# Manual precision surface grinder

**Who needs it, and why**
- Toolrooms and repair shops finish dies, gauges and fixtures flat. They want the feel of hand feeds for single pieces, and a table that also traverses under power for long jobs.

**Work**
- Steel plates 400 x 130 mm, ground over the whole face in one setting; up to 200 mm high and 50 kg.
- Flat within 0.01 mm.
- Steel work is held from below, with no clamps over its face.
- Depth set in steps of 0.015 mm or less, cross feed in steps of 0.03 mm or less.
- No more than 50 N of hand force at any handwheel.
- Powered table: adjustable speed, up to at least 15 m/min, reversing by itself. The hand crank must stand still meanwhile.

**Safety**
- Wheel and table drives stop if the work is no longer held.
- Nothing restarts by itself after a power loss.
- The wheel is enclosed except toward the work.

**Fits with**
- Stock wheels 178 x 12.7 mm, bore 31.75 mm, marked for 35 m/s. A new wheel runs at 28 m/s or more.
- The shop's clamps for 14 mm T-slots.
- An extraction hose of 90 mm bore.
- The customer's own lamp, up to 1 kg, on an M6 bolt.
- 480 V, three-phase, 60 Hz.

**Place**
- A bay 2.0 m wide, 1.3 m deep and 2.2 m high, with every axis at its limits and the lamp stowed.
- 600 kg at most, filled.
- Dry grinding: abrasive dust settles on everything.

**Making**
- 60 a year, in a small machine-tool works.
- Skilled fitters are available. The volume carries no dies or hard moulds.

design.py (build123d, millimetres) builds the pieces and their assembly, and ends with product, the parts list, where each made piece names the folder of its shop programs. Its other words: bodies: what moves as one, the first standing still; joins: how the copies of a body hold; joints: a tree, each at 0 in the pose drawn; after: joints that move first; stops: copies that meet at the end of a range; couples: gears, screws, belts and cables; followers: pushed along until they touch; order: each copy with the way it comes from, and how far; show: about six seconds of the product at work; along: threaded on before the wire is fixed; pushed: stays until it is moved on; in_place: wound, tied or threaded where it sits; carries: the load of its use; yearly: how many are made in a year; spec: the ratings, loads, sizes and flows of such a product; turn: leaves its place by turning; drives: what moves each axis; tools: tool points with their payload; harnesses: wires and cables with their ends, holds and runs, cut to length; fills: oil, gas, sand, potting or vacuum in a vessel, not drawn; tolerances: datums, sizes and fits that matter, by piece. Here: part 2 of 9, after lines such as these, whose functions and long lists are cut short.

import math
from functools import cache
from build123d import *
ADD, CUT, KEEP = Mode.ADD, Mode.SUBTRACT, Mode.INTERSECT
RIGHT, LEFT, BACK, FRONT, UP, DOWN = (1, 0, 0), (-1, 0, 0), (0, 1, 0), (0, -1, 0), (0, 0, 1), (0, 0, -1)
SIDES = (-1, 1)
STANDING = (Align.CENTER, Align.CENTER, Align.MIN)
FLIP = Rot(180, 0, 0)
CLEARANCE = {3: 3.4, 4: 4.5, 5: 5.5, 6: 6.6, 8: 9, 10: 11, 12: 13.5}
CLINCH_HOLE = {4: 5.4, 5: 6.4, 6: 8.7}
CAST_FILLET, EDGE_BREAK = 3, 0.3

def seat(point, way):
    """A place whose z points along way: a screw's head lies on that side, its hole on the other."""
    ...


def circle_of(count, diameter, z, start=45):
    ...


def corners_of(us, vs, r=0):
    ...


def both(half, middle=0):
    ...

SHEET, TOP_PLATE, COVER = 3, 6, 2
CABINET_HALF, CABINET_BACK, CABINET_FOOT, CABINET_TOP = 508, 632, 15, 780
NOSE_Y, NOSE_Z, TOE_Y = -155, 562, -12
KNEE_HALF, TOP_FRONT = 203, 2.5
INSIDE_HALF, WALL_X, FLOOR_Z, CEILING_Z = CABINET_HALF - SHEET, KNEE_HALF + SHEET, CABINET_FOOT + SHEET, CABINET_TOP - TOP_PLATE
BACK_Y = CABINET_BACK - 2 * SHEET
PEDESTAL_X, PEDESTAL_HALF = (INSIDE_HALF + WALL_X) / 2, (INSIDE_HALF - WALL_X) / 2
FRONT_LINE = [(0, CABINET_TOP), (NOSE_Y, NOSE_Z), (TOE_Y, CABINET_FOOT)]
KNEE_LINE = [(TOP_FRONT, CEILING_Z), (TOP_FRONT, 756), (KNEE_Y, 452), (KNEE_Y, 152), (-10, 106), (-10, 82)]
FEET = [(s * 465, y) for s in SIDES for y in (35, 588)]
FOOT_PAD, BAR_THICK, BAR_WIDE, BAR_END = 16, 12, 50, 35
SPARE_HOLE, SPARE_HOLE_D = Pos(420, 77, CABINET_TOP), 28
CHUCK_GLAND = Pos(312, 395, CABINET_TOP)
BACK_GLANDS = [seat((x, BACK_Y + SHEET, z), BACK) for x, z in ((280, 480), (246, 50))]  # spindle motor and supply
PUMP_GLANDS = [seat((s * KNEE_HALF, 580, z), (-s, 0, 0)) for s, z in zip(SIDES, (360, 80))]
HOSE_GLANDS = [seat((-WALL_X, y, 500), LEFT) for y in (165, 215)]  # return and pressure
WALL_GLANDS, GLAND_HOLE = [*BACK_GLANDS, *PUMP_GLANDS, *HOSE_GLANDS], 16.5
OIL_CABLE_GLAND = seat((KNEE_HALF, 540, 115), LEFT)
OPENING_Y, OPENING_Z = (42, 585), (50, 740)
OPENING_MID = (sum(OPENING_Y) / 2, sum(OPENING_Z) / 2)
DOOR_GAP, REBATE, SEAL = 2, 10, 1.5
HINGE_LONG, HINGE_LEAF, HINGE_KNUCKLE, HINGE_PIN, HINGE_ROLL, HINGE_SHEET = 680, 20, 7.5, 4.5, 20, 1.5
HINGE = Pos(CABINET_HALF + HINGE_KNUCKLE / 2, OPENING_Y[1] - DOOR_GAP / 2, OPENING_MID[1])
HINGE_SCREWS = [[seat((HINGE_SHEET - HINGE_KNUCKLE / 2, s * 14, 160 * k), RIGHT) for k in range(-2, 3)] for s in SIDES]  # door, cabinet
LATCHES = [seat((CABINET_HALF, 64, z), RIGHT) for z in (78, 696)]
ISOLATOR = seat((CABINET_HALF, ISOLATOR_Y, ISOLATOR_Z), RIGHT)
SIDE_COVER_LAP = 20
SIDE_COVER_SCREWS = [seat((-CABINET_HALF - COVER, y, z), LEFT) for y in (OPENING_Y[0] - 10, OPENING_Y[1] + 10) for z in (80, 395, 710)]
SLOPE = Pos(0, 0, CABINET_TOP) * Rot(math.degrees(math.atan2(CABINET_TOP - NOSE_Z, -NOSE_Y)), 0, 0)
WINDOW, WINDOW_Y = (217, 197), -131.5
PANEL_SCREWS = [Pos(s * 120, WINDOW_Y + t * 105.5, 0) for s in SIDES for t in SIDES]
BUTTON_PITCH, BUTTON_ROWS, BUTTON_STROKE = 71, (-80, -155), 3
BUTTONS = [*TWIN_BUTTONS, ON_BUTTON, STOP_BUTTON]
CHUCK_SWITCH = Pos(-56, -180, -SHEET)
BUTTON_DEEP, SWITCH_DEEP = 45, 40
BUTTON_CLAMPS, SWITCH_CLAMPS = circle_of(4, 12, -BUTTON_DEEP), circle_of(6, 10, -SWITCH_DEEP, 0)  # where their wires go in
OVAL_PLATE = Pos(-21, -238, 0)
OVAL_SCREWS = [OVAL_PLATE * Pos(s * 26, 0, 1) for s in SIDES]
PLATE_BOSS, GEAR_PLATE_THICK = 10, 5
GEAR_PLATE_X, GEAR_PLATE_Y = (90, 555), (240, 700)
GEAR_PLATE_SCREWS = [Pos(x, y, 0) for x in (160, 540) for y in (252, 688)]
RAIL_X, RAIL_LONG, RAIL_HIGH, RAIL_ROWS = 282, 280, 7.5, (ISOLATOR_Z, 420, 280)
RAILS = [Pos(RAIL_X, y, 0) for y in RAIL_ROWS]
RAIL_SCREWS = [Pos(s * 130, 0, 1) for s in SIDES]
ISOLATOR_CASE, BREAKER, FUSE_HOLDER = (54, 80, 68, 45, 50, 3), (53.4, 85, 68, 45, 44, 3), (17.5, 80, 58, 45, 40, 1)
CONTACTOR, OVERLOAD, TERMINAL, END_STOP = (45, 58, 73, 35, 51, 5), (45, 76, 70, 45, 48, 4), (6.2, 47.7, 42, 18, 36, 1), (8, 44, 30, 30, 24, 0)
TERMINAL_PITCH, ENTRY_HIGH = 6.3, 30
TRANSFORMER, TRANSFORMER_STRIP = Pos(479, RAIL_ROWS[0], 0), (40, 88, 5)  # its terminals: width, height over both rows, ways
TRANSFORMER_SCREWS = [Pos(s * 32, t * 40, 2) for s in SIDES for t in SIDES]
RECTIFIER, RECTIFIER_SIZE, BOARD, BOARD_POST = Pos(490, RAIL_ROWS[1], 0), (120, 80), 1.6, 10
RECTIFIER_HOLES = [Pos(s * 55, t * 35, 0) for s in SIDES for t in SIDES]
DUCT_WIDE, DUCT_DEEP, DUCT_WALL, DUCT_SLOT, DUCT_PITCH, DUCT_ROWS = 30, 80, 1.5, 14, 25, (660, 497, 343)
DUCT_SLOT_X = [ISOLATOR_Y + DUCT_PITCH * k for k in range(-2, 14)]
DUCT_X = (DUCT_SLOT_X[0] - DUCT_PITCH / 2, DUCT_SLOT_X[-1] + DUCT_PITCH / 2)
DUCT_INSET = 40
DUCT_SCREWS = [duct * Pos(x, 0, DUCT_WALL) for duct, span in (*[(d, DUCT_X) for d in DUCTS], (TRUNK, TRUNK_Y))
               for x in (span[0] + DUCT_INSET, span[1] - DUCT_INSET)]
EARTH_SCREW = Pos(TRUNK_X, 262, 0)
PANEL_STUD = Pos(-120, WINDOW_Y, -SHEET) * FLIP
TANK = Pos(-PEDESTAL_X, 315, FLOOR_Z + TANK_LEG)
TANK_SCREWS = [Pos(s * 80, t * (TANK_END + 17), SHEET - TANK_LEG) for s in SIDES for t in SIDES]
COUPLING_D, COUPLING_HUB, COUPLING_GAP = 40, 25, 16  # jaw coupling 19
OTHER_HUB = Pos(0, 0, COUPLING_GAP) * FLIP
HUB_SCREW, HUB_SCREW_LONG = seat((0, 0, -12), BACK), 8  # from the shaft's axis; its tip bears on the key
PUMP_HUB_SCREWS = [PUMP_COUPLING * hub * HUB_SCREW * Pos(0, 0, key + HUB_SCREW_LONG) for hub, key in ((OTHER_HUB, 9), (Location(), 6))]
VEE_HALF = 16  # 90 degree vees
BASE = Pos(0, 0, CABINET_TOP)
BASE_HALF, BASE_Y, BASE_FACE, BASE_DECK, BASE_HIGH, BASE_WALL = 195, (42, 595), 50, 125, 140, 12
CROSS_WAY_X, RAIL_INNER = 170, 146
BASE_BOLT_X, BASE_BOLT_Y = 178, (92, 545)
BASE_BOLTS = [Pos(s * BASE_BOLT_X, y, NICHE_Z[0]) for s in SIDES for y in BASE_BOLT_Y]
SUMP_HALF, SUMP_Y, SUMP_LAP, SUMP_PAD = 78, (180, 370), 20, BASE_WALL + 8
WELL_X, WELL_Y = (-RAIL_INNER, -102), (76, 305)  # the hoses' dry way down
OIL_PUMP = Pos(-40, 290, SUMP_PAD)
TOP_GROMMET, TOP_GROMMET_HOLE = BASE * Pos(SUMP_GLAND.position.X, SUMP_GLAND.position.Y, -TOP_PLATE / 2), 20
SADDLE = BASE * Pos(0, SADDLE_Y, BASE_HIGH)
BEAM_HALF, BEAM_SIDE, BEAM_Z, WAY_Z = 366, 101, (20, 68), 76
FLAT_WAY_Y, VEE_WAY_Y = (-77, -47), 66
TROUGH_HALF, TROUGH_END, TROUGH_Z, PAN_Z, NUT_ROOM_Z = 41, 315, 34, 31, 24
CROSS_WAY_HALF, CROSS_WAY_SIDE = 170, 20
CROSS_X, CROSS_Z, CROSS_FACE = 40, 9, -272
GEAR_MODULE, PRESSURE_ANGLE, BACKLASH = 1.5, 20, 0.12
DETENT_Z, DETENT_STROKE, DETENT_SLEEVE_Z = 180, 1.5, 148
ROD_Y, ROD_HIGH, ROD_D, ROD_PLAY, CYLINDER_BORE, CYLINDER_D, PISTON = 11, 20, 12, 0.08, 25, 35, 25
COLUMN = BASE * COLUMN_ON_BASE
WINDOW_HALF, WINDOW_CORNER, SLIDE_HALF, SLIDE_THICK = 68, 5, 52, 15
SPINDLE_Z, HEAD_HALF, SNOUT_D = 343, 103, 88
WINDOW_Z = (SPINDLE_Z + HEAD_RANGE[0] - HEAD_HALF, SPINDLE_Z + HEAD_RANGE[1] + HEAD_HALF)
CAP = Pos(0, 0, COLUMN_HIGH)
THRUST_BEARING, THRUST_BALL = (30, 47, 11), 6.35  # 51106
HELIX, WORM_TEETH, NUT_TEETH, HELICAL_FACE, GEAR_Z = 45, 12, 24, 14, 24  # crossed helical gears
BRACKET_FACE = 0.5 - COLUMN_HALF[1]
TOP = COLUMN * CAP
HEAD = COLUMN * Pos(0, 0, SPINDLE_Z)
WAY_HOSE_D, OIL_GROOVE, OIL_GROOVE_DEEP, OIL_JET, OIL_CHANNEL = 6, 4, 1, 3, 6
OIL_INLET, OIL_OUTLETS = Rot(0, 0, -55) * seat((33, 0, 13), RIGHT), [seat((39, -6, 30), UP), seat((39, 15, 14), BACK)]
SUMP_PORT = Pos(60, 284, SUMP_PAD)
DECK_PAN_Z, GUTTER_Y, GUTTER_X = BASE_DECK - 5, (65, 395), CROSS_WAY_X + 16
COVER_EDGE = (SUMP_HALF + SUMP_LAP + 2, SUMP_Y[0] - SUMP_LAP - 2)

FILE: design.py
GUTTERS = [*[([(-GUTTER_X, y), (RAIL_INNER - OIL_CHANNEL / 2 - 0.5, y)], DECK_PAN_Z) for y in GUTTER_Y],  # across the vee and the deck, and round the flat way
           *[([(RAIL_INNER - OIL_CHANNEL, y), (GUTTER_X, y)], BASE_HIGH - 3) for y in GUTTER_Y], ([(GUTTER_X, y) for y in GUTTER_Y], BASE_HIGH - 3)]
WEIR, WEIR_WIDE, WEIR_Z = [(-20, COVER_EDGE[1] - 4), (-20, SUMP_Y[0])], 24, DECK_PAN_Z + 1.5
GALLERY_X, GALLERY_Z, FLAT_WAY_MID, CATCH_X = -208, 25, sum(FLAT_WAY_Y) / 2, 303
SADDLE_PORT = seat((sum(WELL_X) / 2, ROD_Y, 13), DOWN)
SADDLE_GALLERIES = [(seat((-TROUGH_END, ROD_Y, GALLERY_Z), LEFT), TROUGH_END + sum(WELL_X) / 2),
                    (seat((GALLERY_X, BEAM_SIDE, GALLERY_Z), BACK), BEAM_SIDE - FLAT_WAY_MID + 3)]
WAY_JETS = [Pos(GALLERY_X, y, WAY_Z) for y in (FLAT_WAY_MID, VEE_WAY_Y)]
CROSS_WAY_FEEDS, CROSS_WAY_FEED = [Pos(s * CROSS_WAY_X, VEE_WAY_Y, WAY_Z) for s in SIDES], (3.5, WAY_Z + 8.5)  # across, deep
CROSS_VEE_JET = seat((-CROSS_WAY_X - VEE_HALF, VEE_WAY_Y, -6), LEFT)
TABLE_WAY_GROOVE = [(x, FLAT_WAY_MID) for x in both(250)]  # the table never bares it
CROSS_WAY_GROOVES = [([(x, y) for y in (-40, 100)], roof)  # in the flat way, and in both flanks of the vee
                     for x, roof in ((CROSS_WAY_X, OIL_GROOVE_DEEP), *[(s * 10 - CROSS_WAY_X, -4) for s in SIDES])]
CATCH_GROOVES = [([(s * CATCH_X, y) for y in ys], z) for s in SIDES for ys, z in (((FLAT_WAY_Y[0] - 3, -TROUGH_HALF), 66), ((TROUGH_HALF, VEE_WAY_Y + 15), 57))]
TROUGH_DRAIN = Pos(CROSS_X, -35, PAN_Z)
RIB_HOLE, RIB_HOLE_D, RIB_THICK, RIB_PITCH = (84, -48), 20, 10, 160
RIB_Z = [130 + k * RIB_PITCH for k in range(3)]
RIB_GROMMETS = [COLUMN * Pos(-RIB_HOLE[0], RIB_HOLE[1], z) for z in RIB_Z]
CAP_PORT, CAP_PORT_RING, CAP_RING_DEEP = Pos(-58, -48, 0) * FLIP, (11, 1.5), 1.2
SPOUT, SPOUT_SEAT, SPOUT_Z = (2, 3, 30), 3.1, 36  # the tube's bore, across, long
CAP_GALLERIES = [seat((BRACKET_FACE, y, SPOUT_Z), LEFT) for y in (-50, -19)]
SPOUTS = [gallery * Pos(0, 0, BRACKET_FACE + 3) for gallery in CAP_GALLERIES]
LINK_RUN = CAP_GALLERIES[1].position.Y - CAP_PORT.position.Y  # a slanted drilling joins the second gallery to the port
CAP_LINK, CAP_LINK_DEEP = CAP_PORT * Rot(-math.degrees(math.atan2(LINK_RUN, SPOUT_Z)), 0, 0), round(math.hypot(LINK_RUN, SPOUT_Z)) + 2
NUT_GUTTER, NUT_GUTTER_Z = (16, 21), GEAR_Z + HELICAL_FACE / 2 - 3  # radii
NUT_OIL_HOLES = [p * Rot(0, 45, 0) for p in circle_of(2, 2 * NUT_GUTTER[0], NUT_GUTTER_Z + 1, 90)]
HEAD_OIL_X, HEAD_OIL_Y = 60, -28
ROOF_DRAINS = [CAP * Pos(s * 12, HEAD_OIL_Y) for s in SIDES]
HEAD_CHANNEL = [(s * HEAD_OIL_X, y) for s in SIDES for y in (-SLIDE_THICK, HEAD_OIL_Y)[::-s]]
HEAD_GROOVE_DEEP, HEAD_GROOVE_Z = 1.5, (15 - HEAD_HALF, HEAD_HALF)
WAY_OIL_FITTINGS = [*[BASE * OIL_PUMP * p for p in OIL_OUTLETS], BASE * SUMP_PORT, BASE * SUMP_PORT * Pos(0, 0, -SUMP_PAD) * FLIP, SADDLE * SADDLE_PORT,
                    COLUMN * Pos(0, 0, WINDOW_Z[1]) * CAP_PORT]
OILWAY_PLUGS = [*[SADDLE * p for p, _ in SADDLE_GALLERIES], *[TOP * p for p in CAP_GALLERIES]]
WIPER_FELT, WIPER_TOP, WIPER_LIP, WIPER_PRESS = 3, 15, 1.5, 0.3
WIPERS = [Pos(s * CROSS_WAY_X, CROSS_WAY_HALF, 0) for s in SIDES]
WIPER_SCREWS = [seat((s * 12, WIPER_FELT + COVER, 9), BACK) for s in SIDES]

# ---------------------------------------------------------------- sizes: spindle (z to the rear, from the middle of the wheel)
SPINDLE = HEAD * Pos(0, -285, 0) * Rot(-90, 0, 0)  # y points down
WHEEL, WHEEL_PLAY = (31.75, 140, 12.7), 0.1  # worn from 178; its bore is H11
BLOTTER, FLANGE_D = 0.4, 60
WHEEL_FACE = WHEEL[2] / 2 + BLOTTER
NOSE_D, NOSE_TAPER, ADAPTER_Z, NUT_THICK = 25.4, 1 / 4, (-22, 16), 9  # 1 in nose, 3 in to the foot
PULLER_THREAD, PULLER_FLOOR, NOSE_NUT_D, NOSE_NUT_LONG = 24, -12, 21.5, 16  # the nose nut lies in the thread that takes the adapter's puller
FRONT_BEARING, REAR_BEARING, SPACER, LOCK_NUT = (30, 55, 13), (25, 47, 12), 10, 12  # 7006 and 7005
# The preload is ground into each matched pair; spacers of one length, ground together, keep it
FRONT_PAIR, REAR_PAIR = (40, 76), (232, 266)
NOSE_CAP_Z, NOSE_CAP_WALL, SLEEVE_Z, MOTOR_Z = 22, 4, (28.2, 348), 362
NOSE_CAP_SCREWS = [p * FLIP for p in circle_of(4, 66, NOSE_CAP_Z)]
FLANGE_SCREWS = circle_of(4, 62, SLEEVE_Z[1] + 5, 0)
MOTOR_FLANGE, MOTOR_CIRCLE, MOTOR_SPIGOT, MOTOR_SHAFT = 120, 100, 80, (19, 40)  # IEC 80 B14
MOTOR_SCREWS = [p * FLIP for p in circle_of(4, MOTOR_CIRCLE, SLEEVE_Z[1])]
MOTOR_D, MOTOR_LONG = 156, 237
MOTOR_OUTLET = seat((0, 102, 186), BACK)
SPINDLE_END = MOTOR_Z - MOTOR_SHAFT[1] - COUPLING_GAP
SPINDLE_KEY = seat((0, MOTOR_SHAFT[0] / 2 - 3.5, SPINDLE_END - 12.5), BACK) * Rot(0, 0, 90)
SPINDLE_KEY_SIZE, REAR_SEAT = (6, 20), REAR_PAIR[0] - 6
# threads, from their shoulder to their tip; those of nose and arbor are left-handed, so that the wheel draws its nuts tight
NOSE_THREAD, ARBOR_THREAD = (PULLER_FLOOR + 2, PULLER_FLOOR - NOSE_NUT_LONG), (2 - WHEEL_FACE, ADAPTER_Z[0])
FRONT_THREAD, REAR_THREAD = (FRONT_PAIR[0] + 2, FRONT_PAIR[0] - LOCK_NUT - 1), (REAR_PAIR[1] - 2, SPINDLE_END - COUPLING_HUB)
FLANGE_RELIEF, LABYRINTH = (16.5, 22.5), 17  # radii
DRAW_UP = 1.5  # end room in the labyrinth, so that any adapter seats on the taper and never on the cap
NOSE_SOCKET = (5, 6)  # for a hexagon key, which holds the spindle while its nut is tightened: across flats, deep
SPANNER_HOLES, NOSE_NUT_FLATS, NOSE_NUT_RIM = circle_of(2, 43, NUT_THICK, 90), 19, 9
ADAPTER_HOLES = circle_of(2, 48, ADAPTER_Z[1], 90)  # a pin spanner holds the adapter on the bench
FRONT_BEARINGS, REAR_BEARINGS = ([Pos(0, 0, pair[0] + size[2]) * FLIP, Pos(0, 0, pair[1] - size[2])]
                                 for pair, size in ((FRONT_PAIR, FRONT_BEARING), (REAR_PAIR, REAR_BEARING)))  # back to back
MOTOR = SPINDLE * Pos(0, 0, MOTOR_Z)
HUB_SCREWS = [*PUMP_HUB_SCREWS, *[SPINDLE * Pos(0, 0, SPINDLE_END) * hub * HUB_SCREW * Pos(0, 0, 12 + HUB_SCREW_LONG) for hub in (OTHER_HUB, Location())]]
GUARD = SPINDLE * Rot(0, 0, -2.5)
GUARD_R, GUARD_WALL, GUARD_Z, GUARD_HUB_Z, GUARD_LUG_X = 100, 5, (-18, 36), 62, 109
GUARD_LUG, GUARD_LUG_END, GUARD_SCREW_TURN, GUARD_SLIT, GUARD_PINCH = 12, 129, 24, 2, seat((15, 47, 50), RIGHT)
GUARD_SCREWS = [seat((0, -82, GUARD_Z[1] - GUARD_WALL), DOWN), Rot(0, 0, GUARD_SCREW_TURN) * seat((1 - GUARD_R, 0, 16), LEFT)]
GUARD_COVER_SCREWS = [seat((s * GUARD_LUG_X, 0, GUARD_Z[0] - SHEET), DOWN) for s in SIDES]
GUARD_HOLES = [*GUARD_SCREWS, *[p * Pos(0, 0, -SHEET) for p in GUARD_COVER_SCREWS]]
GUARD_CAP = (38, 44, 13)  # over the nose nut: inside, outside, high

# ---------------------------------------------------------------- sizes: dust hood on its rods (z along each rod)
HOOD_ROD, CLAMP_D, CLAMP_OFFSET, CLAMP_END = 12.7, 25, 16, 14
ROD_FLAT, ROD_FLAT_LONG, WING_SCREW = HOOD_ROD / 2 - 1, 12, 12  # each lock bears on a flat, so that the hood can't swing round
BOOM_ON_CAP = Pos(-116, -33, 24) * Rot(0, 0, -6) * Rot(90, 0, 0)
BOOM = TOP * BOOM_ON_CAP
BRACKET_FOOT = 8  # under its screws' spot faces
BOOM_BRACKET_SCREWS = [seat((BRACKET_FACE - BRACKET_FOOT, y, 17), LEFT) for y in (-16, 2)]
BRACKET_Y, BRACKET_STEP = (-72, -32), 4.5
BOOM_LOCK = seat((-ROD_FLAT - WING_SCREW, 0, 20), LEFT)
BOOM_TWIST, HOOD_TWIST = -105, -90
ON_BOOM, ON_DROP_ROD, ON_STUB_ROD = Pos(0, 0, 227) * Rot(0, 0, 173), Pos(0, 0, 255) * Rot(0, 0, 196), Pos(0, 0, 88)
BOOM_CLAMP = BOOM * ON_BOOM
DROP_ROD = BOOM_CLAMP * Pos(CLAMP_OFFSET, 0, 0) * Rot(BOOM_TWIST, 0, 0)
HOOD_CLAMP = DROP_ROD * ON_DROP_ROD
STUB_ROD = HOOD_CLAMP * Pos(CLAMP_OFFSET, 0, 0) * Rot(HOOD_TWIST, 0, 0)
CLAMP_LOCKS = [seat((-ROD_FLAT - WING_SCREW, 0, 0), LEFT), seat((CLAMP_OFFSET + ROD_FLAT + WING_SCREW, 0, 0), RIGHT)]
HOOD_LIFT = 200  # how far the drop rod slides up to follow the wheel, and to clear work 200 high
HOOD_AT_WORK = ON_BOOM * Pos(0, 0, 85) * Rot(0, 0, -10)  # the hood stands parked; locked on this flat with the drop rod down, its mouth lies in the wheel's plane
# flats: a place whose -x they face, and how far their lock slides on along z
BOOM_FLATS = [(Pos(0, 0, BOOM_LOCK.position.Z), 0), (ON_BOOM, 0), (HOOD_AT_WORK, 0)]
DROP_ROD_FLATS = [(Rot(0, 0, 180), HOOD_LIFT), (ON_DROP_ROD, 0)]
STUB_ROD_FLATS = [(place * Rot(0, 0, 180), 0) for place in (Location(), ON_STUB_ROD)]
ROD_LOCKS = [BOOM * BOOM_LOCK, *[clamp * lock for clamp in (BOOM_CLAMP, HOOD_CLAMP) for lock in CLAMP_LOCKS]]
HOOD = Pos(-280, 224, 1355) * Rot(0, 0, 18)
HOOD_WALL = 4
# along the duct: x, z, degrees of fall, depth, width, corner radius
HOOD_ROWS = [(0, 0, 49, 72, 72, 30), (36, -48, 52, 82, 76, 26), (70, -96, 50, 92, 78, 18), (113, -145, 42, 86, 78, 14), (179, -191, 35, 62, 78, 12)]
HOOD_BOSS = HOOD.inverse() * STUB_ROD * ON_STUB_ROD
HOOD_SCREW = seat((ROD_FLAT + 8, 0, 0), RIGHT)
NECK = Rot(0, HOOD_ROWS[0][2] - 90, 0) * Rot(0, 0, 180)  # z up the duct, x the way the gate pulls out
COLLAR = HOOD * NECK
COLLAR_D, COLLAR_WALL, COLLAR_Z = 90, 2, (6, 70)
GATE_Z, GATE_THICK, GATE_HALF, GATE_X, GUIDE_HALF = 36, 1.5, 42, (25, 130), 10
GATE_STROKE = GATE_X[0] + COLLAR_D / 2 - COLLAR_WALL
HOOD_SPIGOT, HOOD_END = COLLAR_D / 2 - COLLAR_WALL - 0.1, GATE_Z - 4
GATE_SLIT_X, GATE_SLIT_Z = 8, (GATE_Z - 0.3, GATE_Z + GATE_THICK)
GATE_GUIDE_SCREWS = [seat((COLLAR_D / 2 + 7, s * 9, 14), RIGHT) for s in SIDES]
GATE_LOCK = seat((58, 0, GATE_Z - 12), DOWN)

# ---------------------------------------------------------------- sizes: lamp arm (z along the hinges, x along each arm)
LAMP_FOOT = Pos(350, 425, CABINET_TOP)
LAMP_FOOT_HIGH, LAMP_POST, LAMP_PIVOT = 32, 16, Pos(0, 0, 60) * Rot(74, 0, 0)
LAMP_FOOT_SCREWS = circle_of(2, 48, 6, 33)
LAMP_LOCK = Rot(0, 0, -57) * seat((LAMP_POST / 2, 0, 21), RIGHT)
ARM_D, EYE_D, EYE_Z, EYE_NECK = 19, 30, (0.5, 9.5), 28
ARM_WALL, ARM_BORE, ARM_SEAT = 2, 16, 21
EYE_BAR, EYE_BORE, EYE_SHOULDER, POST_SHOULDER = 36, 6.2, 18, 20
POST_EYE = LAMP_PIVOT * Rot(0, 0, -90) * FLIP
LOWER_ARM_LONG, UPPER_ARM_LONG = 394, 295
LOWER_ARM = LAMP_FOOT * LAMP_PIVOT * Rot(0, 0, 81.5)
ELBOW = LOWER_ARM * Pos(LOWER_ARM_LONG, 0, 0)
UPPER_ARM = ELBOW * Rot(0, 0, 76) * FLIP
ARM_HINGES = [LAMP_FOOT * LAMP_PIVOT, ELBOW]
ARM_EYES = [arm * end for arm, long in ((LOWER_ARM, LOWER_ARM_LONG), (UPPER_ARM, UPPER_ARM_LONG)) for end in (Location(), Pos(long, 0, 0) * Rot(0, 0, 180))]
ARM_TUBE = seat((EYE_NECK, 0, 0), RIGHT)


# ================================================================ features
def across(axis, at):
    """The sketch plane across an axis. Its two coordinates are, across x: y, z; across y: x, z; across z: x, y."""
    return {"x": Plane.YZ.offset(at), "y": Plane.XZ.offset(-at), "z": Plane.XY.offset(at)}[axis]


def outline(plane, corners):
    """A closed outline through corners (u, v) or (u, v, radius)."""
    with BuildSketch(plane) as sketch:
        Polygon(*[c[:2] for c in corners], align=None)
        for u, v, radius in (c for c in corners if len(c) == 3 and c[2]):
            fillet(sketch.vertices().sort_by_distance((u, v, 0))[0], radius)
    return sketch.sketch


def prism(axis, corners, span, mode=ADD, draft=0):
    """From the first of span to the second, narrowing on the way by the draft."""
    way = Vector({"x": RIGHT, "y": BACK, "z": UP}[axis]) * math.copysign(1, span[1] - span[0])
    face = outline(across(axis, span[0]), corners).face()
    extrude(face if face.normal_at().dot(way) > 0 else -face, abs(span[1] - span[0]), taper=draft, mode=mode)


def block(xs, ys, zs, mode=ADD, r=0, axis="z", draft=0):
    """A block between limits, with its edges along axis rounded to r."""
    us, vs, span = {"x": (ys, zs, xs), "y": (xs, zs, ys), "z": (xs, ys, zs)}[axis]
    prism(axis, corners_of(sorted(us), sorted(vs), r), span, mode, draft)


def grown(span, by):
    return (span[0] - by, span[1] + by)


def sided(side, span):
    return (side * span[0], side * span[1])


def rounds(d, zs, places=(Location(),), mode=ADD):
    """A cylinder along the z of each place."""
    with Locations(*[p * Pos(0, 0, min(zs)) for p in places]):
        Cylinder(d / 2, abs(zs[1] - zs[0]), align=STANDING, mode=mode)


def bore(d, zs, places=(Location(),)):
    rounds(d, zs, places, CUT)


def holes(places, d, depth):
    """Holes that start at screws' seats."""
    bore(d, (-depth, 0), places)


def lead_in(places, d, wide=0.5):
    """A chamfer at the mouth of holes."""
    with Locations(*[p * FLIP for p in places]):
        Cone(d / 2 + wide, d / 2, wide, align=STANDING, mode=CUT)


def turned(profile, mode=ADD, place=Location()):
    """A profile (r, z) or (r, z, radius), revolved about the z of place."""
    revolve(place * outline(Plane.XZ, profile), Axis.Z.located(place), mode=mode)


def threaded(d, pitch, shoulder, tip):
    """The profile of an outside thread, from its relief at a shoulder to its chamfered tip."""
    way, deep, relief = math.copysign(1, tip - shoulder), round(0.7 * pitch, 1), math.ceil(3 * pitch) / 2
    return [(d / 2 - deep, shoulder), (d / 2 - deep, shoulder + way * relief), (d / 2, shoulder + way * relief), (d / 2, tip - way * deep), (d / 2 - deep, tip)]


def undercut(r, shoulder, way):
    """The profile of the groove in which the wheel runs out, from a shoulder on to the ground seat."""
    return [(r - 0.3, shoulder), (r - 0.3, shoulder + 2 * way), (r, shoulder + 2 * way)]


def ring_groove(r, z, cord):
    """The profile of an O-ring's groove on a shaft."""
    floor = r - 0.76 * cord
    return [(r, z - 0.7 * cord), (floor, z - 0.7 * cord), (floor, z + 0.7 * cord), (r, z + 0.7 * cord)]


def foot_of(part, axis, level):
    """The edges round whatever stands on a flat face."""
    return [edge for face in part.faces().filter_by(axis).filter_by_position(axis, *both(0.01, level)) for wire in face.inner_wires() for edge in wire.edges()]


def within(frames, places):
    return [frame * place for frame in (frames if isinstance(frames, list) else [frames]) for place in places]


def behind(seats, thick):
    """The places of nuts on the far side of what screws pass through."""
    return [place * Pos(0, 0, -thick) * FLIP for place in seats]


def folded(line, thick):
    """The section of a sheet that lies to the left of a line, bent at an inside radius of one thickness."""
    points = [Vector(*p) for p in line]
    ways = [(b - a).normalized() for a, b in zip(points, points[1:])]
    near, far = [], []
    for point, a, b in zip(points, [ways[0], *ways], [*ways, ways[-1]]):
        turn = a.cross(b).Z
        other = point + Vector(-a.Y - b.Y, a.X + b.X) * (thick / (1 + a.dot(b)))
        radii = (0, 0) if abs(turn) < 1e-6 else (2 * thick, thick) if turn > 0 else (thick, 2 * thick)
        near.append((point.X, point.Y, radii[0]))
        far.append((other.X, other.Y, radii[1]))
    return near + far[::-1]


def deburred(blank, thick):
    """A sheet with the cut edges of its outline and openings broken, where hands meet them."""
    with BuildPart() as sheet:
        add(blank)
        corners = sheet.edges().filter_by(lambda edge: abs(edge.length - thick) < 0.001)
        cuts = sheet.faces().filter_by(lambda face: any(edge in corners for edge in face.edges()))
        chamfer([edge for edge in cuts.edges() if edge not in corners and not edge.is_closed], EDGE_BREAK)
    return sheet.part


def hexagon(flats, zs, mode=ADD):
    with BuildSketch(Plane.XY.offset(zs[0])) as sketch:
        RegularPolygon(flats / 2, 6, major_radius=False)
    extrude(sketch.sketch, zs[1] - zs[0], mode=mode)


def slot(place, long, wide, high, mode=CUT):
    """A round-ended slot along the x of place."""
    with BuildSketch(Plane(place)) as sketch:
        SlotOverall(long, wide)
    extrude(sketch.sketch, high, mode=mode)


def keyseat(place, wide, long):
    slot(place, long, wide, wide)


def channel(line, wide, zs, place=Location()):
    """What an end mill cuts along a line."""
    with BuildSketch(Plane(place).offset(zs[0])) as sketch:
        for a, b in zip(line, line[1:]):
            SlotCenterPoint((Vector(a) + Vector(b)) / 2, b, wide)
    extrude(sketch.sketch, zs[1] - zs[0], mode=CUT)


def polar(r, degrees):
    return (r * math.cos(math.radians(degrees)), r * math.sin(math.radians(degrees)))


def gear(teeth, zs, helix=0, turn=0):
    """Involute teeth about z, right-handed if helical. At half the face, a tooth points turn degrees from x."""
    lean = math.cos(math.radians(helix))
    pitch, pressure = GEAR_MODULE * teeth / 2 / lean, math.atan(math.tan(math.radians(PRESSURE_ANGLE)) / lean)
    base, root, tip = pitch * math.cos(pressure), pitch - 1.25 * GEAR_MODULE, pitch + GEAR_MODULE
    twist = math.degrees((zs[1] - zs[0]) * math.tan(math.radians(helix)) / pitch)

    def half(r):
        angle = math.acos(min(1, base / r))
        return math.degrees(math.pi / 2 / teeth - BACKLASH / 2 / pitch / lean + math.tan(pressure) - pressure - math.tan(angle) + angle)

    radii = [max(base, root) + (tip - max(base, root)) * k / 4 for k in range(5)]
    with BuildSketch(Plane.XY.offset(zs[0])) as section:
        with BuildLine():
            for k in range(teeth):
                mid = turn - twist / 2 + 360 * k / teeth
                for s in SIDES:
                    Spline(*[polar(r, mid + s * half(r)) for r in radii])
                    if base > root:
                        Line(polar(root, mid + s * half(root)), polar(base, mid + s * half(base)))
                ThreePointArc(polar(tip, mid - half(tip)), polar(tip, mid), polar(tip, mid + half(tip)))
                ThreePointArc(polar(root, mid + half(root)), polar(root, mid + 180 / teeth), polar(root, mid + 360 / teeth - half(root)))
        make_face()
    if helix:
        add(Solid.extrude_linear_with_rotation(section.sketch.face(), (0, 0, zs[0]), (0, 0, zs[1] - zs[0]), twist))
    else:
        extrude(section.sketch, zs[1] - zs[0], dir=UP)


def vee_groove(middle, top):
    """A 90 degree way with a relief at its root."""
    return [(middle + s * u, top + v) for s in SIDES for u, v in ((VEE_HALF, 0), (2, 2 - VEE_HALF), (2, -VEE_HALF - 1))[::-s]]


def vee_ridge(middle, top):
    """The way that lies in vee_groove(middle, 0), up to top."""
    return [(middle + s * u, v) for s in SIDES for u, v in ((VEE_HALF + 4, top), (VEE_HALF + 4, 4), (3, 3 - VEE_HALF))[::-s]]


# ================================================================ standard parts
CAP_HEADS = {4: (7, 3), 5: (8.5, 4), 6: (10, 5), 8: (13, 6), 12: (18, 10)}  # across, socket
BUTTON_HEADS = {3: (5.7, 1.65, 2), 4: (7.6, 2.2, 2.5), 5: (9.5, 2.75, 3), 6: (10.5, 3.3, 4)}  # across, high, socket
CLINCH_BODIES = {4: (7.9, 2), 5: (8.7, 2), 6: (11, 4)}  # across, high


@cache
def make_cap_screw(d, long):
    with BuildPart() as screw:
        r = CAP_HEADS[d][0] / 2
        turned([(0, -long), (d / 2, -long), (d / 2, 0), (r, 0), (r, 0.9 * d), (r - 0.1 * d, d), (0, d)])
        hexagon(CAP_HEADS[d][1], (0.45 * d, d), CUT)
    return screw.part


@cache
def make_button_screw(d, long):
    wide, high, socket = BUTTON_HEADS[d]
    with BuildPart() as screw:
        turned([(0, -long), (d / 2, -long), (d / 2, 0), (wide / 2, 0), (wide / 2, 0.2 * high), (0.3 * wide, high, 0.2 * wide), (0, high)])
        hexagon(socket, (0.3 * high, high), CUT)
    return screw.part


@cache
def make_set_screw(d, long):
    with BuildPart() as screw:
        turned([(0, -long), (d / 2 - 0.6, -long), (d / 2, 0.6 - long), (d / 2, 0), (0, 0)])
        hexagon(d / 2, (-2.5, 0), CUT)
    return screw.part


@cache
def make_hex_bolt(d, long, flats, high):
    with BuildPart() as bolt:
        rounds(d, (-long, 0))
        hexagon(flats, (0, high))
    return bolt.part


@cache
def make_nut(d, flats, high):
    with BuildPart() as nut:
        hexagon(flats, (0, high))
        bore(d, (0, high))
    return nut.part


@cache
def make_nylon_nut(d, flats, hexagon_high, high):
    with BuildPart() as nut:
        hexagon(flats, (0, hexagon_high))
        turned([(0, 0), (0.47 * flats, 0), (0.47 * flats, high, d / 8), (0, high)])
        bore(d, (0, high))
    return nut.part


@cache
def make_clinch_nut(d):
    wide, high = CLINCH_BODIES[d]
    with BuildPart() as nut:
        turned([(d / 2, -0.9), (CLINCH_HOLE[d] / 2, -0.9), (CLINCH_HOLE[d] / 2, 0), (wide / 2, 0), (wide / 2, high), (d / 2, high)])
    return nut.part


@cache
def make_ring(inside, outside, high):
    """Washers, bushes, spacers and the rings of small bearings."""
    with BuildPart() as ring:
        rounds(outside, (0, high))
        bore(inside, (0, high))
    return ring.part


@cache
def make_o_ring(inside, cord):
    with BuildPart() as ring:
        Torus((inside + cord) / 2, cord / 2)
    return ring.part


@cache
def make_dowel(d, long):
    with BuildPart() as pin:
        rounds(d, (0, long))
        chamfer(pin.edges().filter_by(GeomType.CIRCLE), d / 10)
    return pin.part


@cache
def make_pull_dowel(long):
    """From the end that is tapped for the puller."""
    with BuildPart() as pin:
        add(make_dowel(6, long))
        bore(4, (0, 8))
    return pin.part


@cache
def make_key(wide, long):
    with BuildPart() as key:
        slot(Location(), long, wide, wide, ADD)
    return key.part


@cache
def make_thumb_screw(d, long, head):
    with BuildPart() as screw:
        turned([(0, -long), (d / 2, -long), (d / 2, 0), (head / 2, 0, 0.5), (head / 2, 4, 0.5), (0, 4)])
    return screw.part


@cache
def make_wing_screw(d):
    with BuildPart() as screw:
        turned([(0, -WING_SCREW), (d / 2, -WING_SCREW), (d / 2, 0), (d, 0), (0.8 * d, 1.3 * d), (0, 1.3 * d)])
        for s in SIDES:
            prism("y", [(s * 0.7 * d, 0.4 * d), (s * 2.8 * d, 1.6 * d, 0.4 * d), (s * 1.8 * d, 2.8 * d, 0.4 * d), (s * 0.7 * d, 1.3 * d)], both(0.2 * d))
    return screw.part


@cache
def make_ball_knob():
    with BuildPart() as knob:
        with Locations((0, 0, 10)):
            Sphere(12.5)
        bore(25, (-3, 0))
        bore(6, (0, 9))
    return knob.part


@cache
def make_cable_gland(cable, d=16):
    high, cap = {12: (22, 8.4), 16: (25, 10.5)}[d]
    with BuildPart() as gland:
        turned([(0, -8), (d / 2, -8), (d / 2, 5.5), (cap, 5.5), (cap, high, 4), (0, high)])
        hexagon(d + 3, (0, 3.5))
        bore(cable, (-8, high))
    return gland.part


@cache
def make_grommet(cable, hole, wall, flanges=SIDES):
    """From the middle of the wall."""
    with BuildPart() as grommet:
        rounds(hole, both(wall / 2))
        for s in flanges:
            turned([(0, s * wall / 2), (hole / 2 + 2, s * wall / 2), (hole / 2 + 2, s * (wall / 2 + 2), 1.5), (0, s * (wall / 2 + 2))])
        bore(cable, both(wall))
    return grommet.part


def make_blanking_plug():
    with BuildPart() as plug:
        r = SPARE_HOLE_D / 2
        turned([(0, -TOP_PLATE), (r, -TOP_PLATE), (r, 0), (r + 2, 0), (r + 2, 1.5, 1), (0, 1.5)])
    return plug.part


def jaws(count, start, zs, play):
    for k in range(count):
        mid = start + 360 * k / count
        prism("z", [polar(r, mid + s * (15 - play)) for r, s in ((13.5, -1), (COUPLING_D, -1), (COUPLING_D, 1), (13.5, 1))], zs)


@cache
def make_coupling_hub(shaft, key, key_top):
    """From the shaft's end; the jaws point to +z and the keyway to +y."""
    with BuildPart() as hub:
        rounds(COUPLING_D, (-COUPLING_HUB, 0))
        jaws(3, 30, (0, COUPLING_GAP - 2), 0)
        rounds(COUPLING_D, (-COUPLING_HUB, COUPLING_GAP), mode=KEEP)
        bore(shaft, (-COUPLING_HUB, 0))
        block(both(key / 2), (0, key_top), (-COUPLING_HUB, 0), CUT)
        bore(5, (key_top - 0.5, COUPLING_D / 2), [HUB_SCREW])
    return hub.part


@cache
def make_coupling_spider():
    with BuildPart() as spider:
        zs = (2, COUPLING_GAP - 2)
        rounds(COUPLING_D, zs)
        for k in range(6):
            prism("z", [polar(r, 30 + 60 * k + s * 15) for r, s in ((13.2, -1), (COUPLING_D, -1), (COUPLING_D, 1), (13.2, 1))], zs, CUT)
        bore(18, zs)
        rounds(3, (0, COUPLING_GAP), circle_of(6, 33, 0, 0))  # pips, which keep it between the hubs
    return spider.part


def ball_track(size):
    """Pitch radius and ball diameter of an angular contact bearing."""
    return (size[0] + size[1]) / 4, 0.29 * (size[1] - size[0])


@cache
def make_angular_outer_ring(size):
    (mean, ball), wide = ball_track(size), size[2]
    with BuildPart() as ring:  # its back lies on z = 0
        turned([(mean + 0.2 * ball, 0), (size[1] / 2, 0, 0.6), (size[1] / 2, wide, 0.6), (mean + 0.47 * ball, wide), (mean + 0.47 * ball, wide / 2),
                (mean + 0.2 * ball, wide / 2)])
        with Locations((0, 0, wide / 2)):
            Torus(mean, 0.505 * ball, mode=CUT)
    return ring.part


@cache
def make_angular_inner_ring(size):
    (mean, ball), wide = ball_track(size), size[2]
    with BuildPart() as ring:  # with its balls and cage
        turned([(size[0] / 2, 0, 0.6), (mean - 0.3 * ball, 0), (mean - 0.3 * ball, wide), (size[0] / 2, wide, 0.6)])
        turned([(mean + s * 0.12 * ball, wide * z) for s, z in ((-1, 0.07), (1, 0.07), (1, 0.93), (-1, 0.93))])
        with Locations(*circle_of(15, 2 * mean, wide / 2, 12)):
            Sphere(ball / 2)
    return ring.part


def thrust_washer(inside, outside):
    turned([(inside / 2, 0, 0.6), (outside / 2, 0, 0.6), (outside / 2, 3.75), (inside / 2, 3.75)])


def make_thrust_housing_washer():
    inside, outside, high = THRUST_BEARING
    with BuildPart() as washer:
        thrust_washer(inside + 2, outside)
        with Locations((0, 0, high / 2 + 0.1)):
            Torus((inside + outside) / 4, THRUST_BALL / 2 + 0.12, mode=CUT)
    return washer.part


def make_thrust_shaft_washer():
    inside, outside, high = THRUST_BEARING
    pitch = (inside + outside) / 2
    with BuildPart() as washer:  # with its balls and cage
        rounds(pitch + 7.4, both(1.1, high / 2))
        bore(pitch - 7.4, both(1.1, high / 2))
        thrust_washer(inside, outside - 0.2)
        with Locations(*circle_of(17, pitch, high / 2, 0)):
            Sphere(THRUST_BALL / 2)
    return washer.part


def make_plunger_body():
    with BuildPart() as body:  # from its nose
        turned([(0, 9.6), (2.3, 9.6), (2.3, 0.3), (2.22, 0.3), (2.22, 0), (3.4, 0), (4, 0.6), (4, 16), (0, 16)])
        block(both(4), both(0.6), (14.5, 16), CUT)
    return body.part


def make_plunger_ball():
    with BuildPart() as ball:
        with Locations((0, 0, 2.25 - DETENT_STROKE)):
            Sphere(2.25)
    return ball.part


@cache
def make_lock_nut(d, outside):
    with BuildPart() as nut:
        turned([(d / 2, 0), (outside / 2 - 2.5, 0), (outside / 2, 1.5), (outside / 2, LOCK_NUT), (d / 2, LOCK_NUT)])
        with Locations(*circle_of(4, outside, 0)):
            Box(4, 5, LOCK_NUT, align=STANDING, mode=CUT)
    return nut.part


@cache
def make_motor_shaft(shaft, key, key_top, inside):
    """From the flange's face; the free end points to -z and the key to -y."""
    with BuildPart() as rotor:
        rounds(shaft[0], (-shaft[1], inside))
        block(both(key / 2), (-key_top, 0), (5 - shaft[1], -5))
    return rotor.part


def label(wide, high, thick=0.8):
    with BuildPart() as plate:
        block(both(wide / 2), both(high / 2), (0, thick), r=3)
    return plate.part


# ================================================================ cabinet
def cabinet_side(side):
    """A side with its opening and a return flange at the rear."""
    line = [(side * CABINET_HALF, NOSE_Y), (side * CABINET_HALF, CABINET_BACK), (side * (CABINET_HALF - 30), CABINET_BACK)]
    prism("z", folded(line[::side], SHEET), (CABINET_FOOT, CABINET_TOP))
    prism("x", [FRONT_LINE[0], (*FRONT_LINE[1], 2 * SHEET), FRONT_LINE[2], (CABINET_BACK, CABINET_FOOT), (CABINET_BACK, CABINET_TOP)], both(CABINET_HALF), KEEP)
    block(both(CABINET_HALF), OPENING_Y, OPENING_Z, CUT, r=4, axis="x")


def left_side_blank():
    with BuildPart() as side:
        cabinet_side(-1)
        holes(SIDE_COVER_SCREWS, CLINCH_HOLE[5], COVER + SHEET)
    return side.part


def make_left_side():
    return deburred(left_side_blank(), SHEET)


def right_side_blank():
    with BuildPart() as side:
        cabinet_side(1)
        holes(within(HINGE, HINGE_SCREWS[1]), CLINCH_HOLE[4], HINGE_SHEET + SHEET)
    return side.part


def make_right_side():
    return deburred(right_side_blank(), SHEET)


def inner_wall(side, glands):
    with BuildPart() as wall:
        corners = [FRONT_LINE[0], (*FRONT_LINE[1], 2 * SHEET), FRONT_LINE[2], (BACK_Y, CABINET_FOOT), (BACK_Y, CEILING_Z), (TOP_FRONT, CEILING_Z),
                   (TOP_FRONT, CABINET_TOP)]
        prism("x", corners, sided(side, (KNEE_HALF, WALL_X)))
        holes(glands, GLAND_HOLE, SHEET)
        holes([OIL_CABLE_GLAND], 12.5, SHEET)
    return wall.part

def left_wall_blank():
    return inner_wall(-1, [PUMP_GLANDS[0], *HOSE_GLANDS])


def make_left_wall():
    return deburred(left_wall_blank(), SHEET)


def right_wall_blank():
    return inner_wall(1, PUMP_GLANDS[1:])


def make_right_wall():
    return deburred(right_wall_blank(), SHEET)


def left_front_blank():
    with BuildPart() as front:
        prism("x", folded(FRONT_LINE, SHEET), both(PEDESTAL_HALF))
        holes(within(SLOPE, OVAL_SCREWS), 3, 5)
    return front.part


def make_left_front():
    return deburred(left_front_blank(), SHEET)


def right_front_blank():
    with BuildPart() as front:
        prism("x", folded(FRONT_LINE, SHEET), both(PEDESTAL_HALF))
        with BuildSketch(Plane(SLOPE * Pos(0, WINDOW_Y, 0))):
            RectangleRounded(*WINDOW, 3)
        extrude(amount=-SHEET, mode=CUT)
        holes(within(SLOPE, PANEL_SCREWS), CLEARANCE[5], SHEET)
    return front.part


def make_right_front():
    return deburred(right_front_blank(), SHEET)


def make_knee_panel():
    with BuildPart() as panel:
        prism("x", folded(KNEE_LINE, SHEET), both(KNEE_HALF))
    return panel.part


def back_panel_blank():
    with BuildPart() as panel:
        block(both(INSIDE_HALF - SHEET), (BACK_Y, BACK_Y + SHEET), (CABINET_FOOT, CABINET_TOP))
        holes(BACK_GLANDS, GLAND_HOLE, SHEET)
    return panel.part


def make_back_panel():
    return deburred(back_panel_blank(), SHEET)


@cache
def make_pedestal_floor(side):
    with BuildPart() as floor:
        block(both(PEDESTAL_HALF, side * PEDESTAL_X), (TOE_Y + SHEET, BACK_Y), (CABINET_FOOT, FLOOR_Z))
        holes([Pos(x, y, FLOOR_Z) for x, y in FEET], 18, SHEET)
        holes(within(TANK, TANK_SCREWS), CLINCH_HOLE[6], 2 * SHEET)
    return floor.part


def make_left_floor():
    return make_pedestal_floor(-1)


def make_right_floor():
    return make_pedestal_floor(1)


def make_top_plate():
    with BuildPart() as top:
        block(both(INSIDE_HALF), (TOP_FRONT, BACK_Y), (CEILING_Z, CABINET_TOP))
        holes(within(BASE, BASE_BOLTS), 14, 30)
        holes([SPARE_HOLE], SPARE_HOLE_D, TOP_PLATE)
        holes([CHUCK_GLAND], 16, TOP_PLATE)
        bore(TOP_GROMMET_HOLE, both(TOP_PLATE), [TOP_GROMMET])
        holes([BASE * SUMP_PORT], 24, 60)
        block(grown(WELL_X, 5), grown(WELL_Y, 5), (CEILING_Z, CABINET_TOP), CUT, r=12)
        holes(within(LAMP_FOOT, LAMP_FOOT_SCREWS), 6, 20)
    return top.part


@cache
def make_bolting_bar():
    with BuildPart() as bar:
        block(both(BAR_WIDE / 2), grown(BASE_BOLT_Y, BAR_END), (-BAR_THICK, 0))
        holes([Pos(0, y, 0) for y in BASE_BOLT_Y], 12, BAR_THICK)
    return bar.part


@cache
def make_foot_pad():
    with BuildPart() as pad:
        block(both(BAR_WIDE / 2), both(BAR_WIDE / 2), (0, FOOT_PAD))
        bore(16, (0, FOOT_PAD))
    return pad.part


@cache
def make_levelling_foot():
    with BuildPart() as foot:
        turned([(0, 0), (30, 0), (30, 4), (12, 7), (8, 7), (8, 50), (0, 50)])
        hexagon(24, (6, 13))
    return foot.part


def side_cover_blank():
    with BuildPart() as cover:
        block((-CABINET_HALF - COVER, -CABINET_HALF), grown(OPENING_Y, SIDE_COVER_LAP), grown(OPENING_Z, SIDE_COVER_LAP), r=8, axis="x")
        with BuildSketch(across("x", -CABINET_HALF)):  # vents for the pump's motor
            with Locations((OPENING_MID[0], 170), (OPENING_MID[0], 620)):
                with GridLocations(130, 18, 3, 5):
                    SlotOverall(100, 6)
        extrude(amount=-COVER, mode=CUT)
        holes(SIDE_COVER_SCREWS, CLEARANCE[5], COVER)
    return cover.part


def make_side_cover():
    return deburred(side_cover_blank(), COVER)


def door_ring(xs, outside):
    with BuildPart() as ring:
        block(xs, grown(OPENING_Y, outside), grown(OPENING_Z, outside), r=4, axis="x")
        block(xs, grown(OPENING_Y, -REBATE), grown(OPENING_Z, -REBATE), CUT, r=4, axis="x")
    return ring.part


def make_door_frame():
    return door_ring((INSIDE_HALF - SHEET, INSIDE_HALF), 8)


def make_door_seal():
    return door_ring((INSIDE_HALF, INSIDE_HALF + SEAL), -DOOR_GAP)


def door_blank():
    with BuildPart() as door:
        block((CABINET_HALF - COVER, CABINET_HALF), grown(OPENING_Y, -DOOR_GAP), grown(OPENING_Z, -DOOR_GAP), r=3, axis="x")
        holes(LATCHES, 10.2, COVER)
        holes([ISOLATOR], 30.5, COVER)
        holes(within(HINGE, HINGE_SCREWS[0]), CLINCH_HOLE[4], HINGE_SHEET + COVER)
    return door.part


def make_door():
    return deburred(door_blank(), COVER)


@cache
def make_door_rib():
    with BuildPart() as rib:
        half = [(15, 20), (15, 0), (32, 0)]
        prism("x", folded([(-y, z) for y, z in half[::-1]] + half, COVER), both(210))
    return rib.part


def hinge_leaf(side):
    """One leaf of the piano hinge, about its pin."""
    r = HINGE_KNUCKLE / 2
    block((-r, HINGE_SHEET - r), (0, side * HINGE_LEAF), both(HINGE_LONG / 2))
    rounds(HINGE_KNUCKLE, both(HINGE_LONG / 2))
    with Locations(*[(0, 0, (k + 0.5) * HINGE_ROLL - HINGE_LONG / 2) for k in range(side > 0, HINGE_LONG // HINGE_ROLL, 2)]):
        Box(HINGE_KNUCKLE + 1, HINGE_KNUCKLE + 0.6, HINGE_ROLL + 0.2, mode=CUT)
    holes(HINGE_SCREWS[side > 0], 5, HINGE_SHEET)


def make_hinge_fixed_leaf():
    with BuildPart() as leaf:
        hinge_leaf(1)
        rounds(HINGE_PIN, both(HINGE_LONG / 2))
    return leaf.part


def make_hinge_door_leaf():
    with BuildPart() as leaf:
        hinge_leaf(-1)
        bore(HINGE_PIN + 0.06, both(HINGE_LONG / 2))
    return leaf.part


@cache
def make_latch_body():
    with BuildPart() as body:
        turned([(3.05, -6), (5, -6), (5, 0), (7.5, 0), (6.5, 2.5), (4.55, 2.5), (4.55, 0.5), (3.05, 0.5)])
    return body.part


@cache
def make_latch_spindle():
    with BuildPart() as spindle:
        turned([(0, -2 * SHEET), (3, -2 * SHEET), (3, 0.5), (4.5, 0.5), (4.5, 3), (0, 3)])
        block(both(2), both(2), (-8, 0))
        block(both(0.6), both(5), (1.5, 3), CUT)
    return spindle.part


@cache
def make_latch_cam():
    with BuildPart() as cam:
        block((-22, 5), both(5), (-8, -2 * SHEET), r=3)
        for s in SIDES:  # ramps that draw the door onto its seal
            prism("x", [(s * 2, -2 * SHEET), (s * 5, -2 * SHEET), (s * 5, -2 * SHEET - 1)], (-22, -6), CUT)
        block(both(2), both(2), (-8, 0), CUT)
    return cam.part


def make_isolator_bezel():
    with BuildPart() as bezel:
        turned([(6.5, -34), (14, -34), (14, -10), (15, -10), (15, 0), (46, 0), (44, 10, 3), (11.1, 10), (11.1, -31), (6.5, -31)])
        block(both(15), both(5), (-34, -11), CUT)  # passes the shaft's blade only at off
    return bezel.part


def make_isolator_handle():
    with BuildPart() as handle:
        turned([(0, -24), (11, -24), (11, 10), (27, 10), (25, 18, 2), (0, 18)])
        prism("z", [(-12, 34, 8), (-9, -66, 7), (9, -66, 7), (12, 34, 8)], (12, 32))
        block(both(11), both(1.7), (-24, -12), CUT)  # takes the blade of the switch's shaft
    return handle.part


def make_warning_plate():
    return label(250, 178, 0.5)


def make_oval_plate():
    with BuildPart() as plate:
        with BuildSketch():
            Ellipse(33, 15)
        extrude(amount=1)
        holes(within(OVAL_PLATE.inverse(), OVAL_SCREWS), CLEARANCE[3], 1)
    return plate.part


@cache
def make_legend_plate():
    return label(32, 9)


# ================================================================ controls and switchgear
def make_button_panel():
    with BuildPart() as panel:
        block(both(130), both(115, WINDOW_Y), (-2 * SHEET, -SHEET), r=5)
        holes(PANEL_SCREWS, CLINCH_HOLE[5], 2 * SHEET)
        holes(BUTTONS, 22.5, SHEET)
        holes([CHUCK_SWITCH], 16.2, SHEET)
        bore(5, (0, SHEET), [PANEL_STUD])
    return panel.part


@cache
def make_button_body():
    with BuildPart() as body:
        block(both(18.5), both(19.5), (0, 7), r=3)
        rounds(22, (-BUTTON_DEEP, 0))
        block(both(15.2), both(16.2), (1, 7), CUT, r=2)
        bore(3.5, (0, 8), BUTTON_CLAMPS)
    return body.part


@cache
def make_button_cap(high):
    with BuildPart() as cap:
        block(both(15), both(high / 2), (1 + BUTTON_STROKE, 10), r=2)
        chamfer(cap.edges().group_by(Axis.Z)[-1], 0.8)
    return cap.part


def make_chuck_switch():
    with BuildPart() as body:
        turned([(0, -SWITCH_DEEP), (8, -SWITCH_DEEP), (8, 0), (9.5, 0), (9.5, 1.5), (3.05, 1.5), (3.05, -10), (0, -10)])
        bore(3, (0, 8), SWITCH_CLAMPS)
    return body.part


def make_chuck_switch_knob():
    with BuildPart() as knob:
        rounds(6, (-10, 1.5))
        prism("z", [(-16, -9, 2), (4, -9, 4), (20, -2, 1), (20, 2, 1), (4, 9, 4), (-16, 9, 2)], (1.5, 8))
    return knob.part


@cache
def make_plate_boss():
    return make_ring(6, 22, PLATE_BOSS)


def make_mounting_plate():
    with BuildPart() as plate:
        zs = (-GEAR_PLATE_THICK, 0)
        block(GEAR_PLATE_X, GEAR_PLATE_Y, zs, r=5)
        bore(7.5, zs, GEAR_PLATE_SCREWS)
        bore(3, zs, within(RECTIFIER, RECTIFIER_HOLES))
        holes([*within(RAILS, RAIL_SCREWS), *within(TRANSFORMER, TRANSFORMER_SCREWS), EARTH_SCREW], 5, 8)
        holes(DUCT_SCREWS, 4, 8)
    return plate.part


@cache
def make_din_rail():  # top-hat rail 35 x 7.5
    with BuildPart() as rail:
        half = [(13.5, 0), (13.5, RAIL_HIGH - 1), (17.5, RAIL_HIGH - 1), (17.5, RAIL_HIGH), (12.5, RAIL_HIGH), (12.5, 1)]
        prism("x", half + [(-y, z) for y, z in half[::-1]], both(RAIL_LONG / 2))
        holes(RAIL_SCREWS, CLEARANCE[5], 1)
    return rail.part


def ways_across(wide, count):
    return [wide * ((k + 0.5) / count - 0.5) for k in range(count)]


def screw_clamps(wide, high, count, top):
    """Two rows of screw terminals that open up and down, with the screws' slotted heads sunk in the face at top."""
    d, ways = min(7, 0.75 * wide / count), [(x, s) for x in ways_across(wide, count) for s in SIDES]
    with Locations(*[(x, s * high / 2, ENTRY_HIGH) for x, s in ways]):
        Box(d, 18, 7, mode=CUT)
    with Locations(*[(x, s * (high / 2 - 6), top - 3) for x, s in ways]):
        Cylinder(d / 2, 3, align=STANDING, mode=CUT)
        Box(0.9 * d, 0.8, 2, mode=CUT)


def rail_case(wide, high, deep, nose, shoulder, count):
    """A unit that clips on the rail, from the plate's face. Gives the height of its front."""
    block(both(wide / 2), both(high / 2), (2, RAIL_HIGH + shoulder))
    block(both(wide / 2), both(nose / 2), (2, RAIL_HIGH + deep))
    block(both(wide / 2), both(16), (2, RAIL_HIGH), CUT)
    block(both(wide / 2), both(17.6), (RAIL_HIGH - 1.2, RAIL_HIGH), CUT)
    if count:
        screw_clamps(wide, high, count, RAIL_HIGH + shoulder)
    return RAIL_HIGH + deep


def make_isolator():
    with BuildPart() as isolator:
        bore(8.1, (50, rail_case(*ISOLATOR_CASE)))
    return isolator.part


def make_breaker():
    with BuildPart() as breaker:
        front = rail_case(*BREAKER)
        prism("x", [(-6, front), (6, front + 11, 1), (11, front + 7, 1), (6, front)], both(24))  # toggle
    return breaker.part


@cache
def make_fuse_holder():
    with BuildPart() as holder:
        front = rail_case(*FUSE_HOLDER)
        prism("x", [(-20, front), (20, front + 5, 1), (20, front)], both(7))  # carrier
    return holder.part


@cache
def make_contactor():
    with BuildPart() as contactor:
        front = rail_case(*CONTACTOR)
        block(both(9), both(5), (front - 3, front), CUT)
        block(both(5), both(2), (front - 3, front))  # the armature's indicator
    return contactor.part


@cache
def make_overload_relay():
    with BuildPart() as relay:
        front = rail_case(*OVERLOAD)
        rounds(14, (front, front + 2), [Pos(-9, 0)])  # current dial
        rounds(7, (front, front + 4), [Pos(12, 0)])  # reset
    return relay.part


@cache
def make_rail_block(size):
    with BuildPart() as terminal:
        rail_case(*size)
    return terminal.part


def duct(wide, span, slots):
    """Slotted wiring duct along x; its lid snaps over the beads at the top."""
    half = [(wide / 2, 0), (wide / 2, DUCT_DEEP - 2), (wide / 2 + 0.6, DUCT_DEEP - 2), (wide / 2, DUCT_DEEP), (wide / 2 - DUCT_WALL, DUCT_DEEP),
            (wide / 2 - DUCT_WALL, DUCT_WALL)]
    prism("x", half + [(-y, z) for y, z in half[::-1]], span)
    with Locations(*[(x, 0, 8) for x in slots]):
        Box(DUCT_SLOT, wide + 2, DUCT_DEEP, align=STANDING, mode=CUT)
    bore(CLEARANCE[4], (0, DUCT_WALL), [Pos(x, 0) for x in grown(span, -DUCT_INSET)])


@cache
def make_duct():
    with BuildPart() as body:
        duct(DUCT_WIDE, DUCT_X, DUCT_SLOT_X)
    return body.part
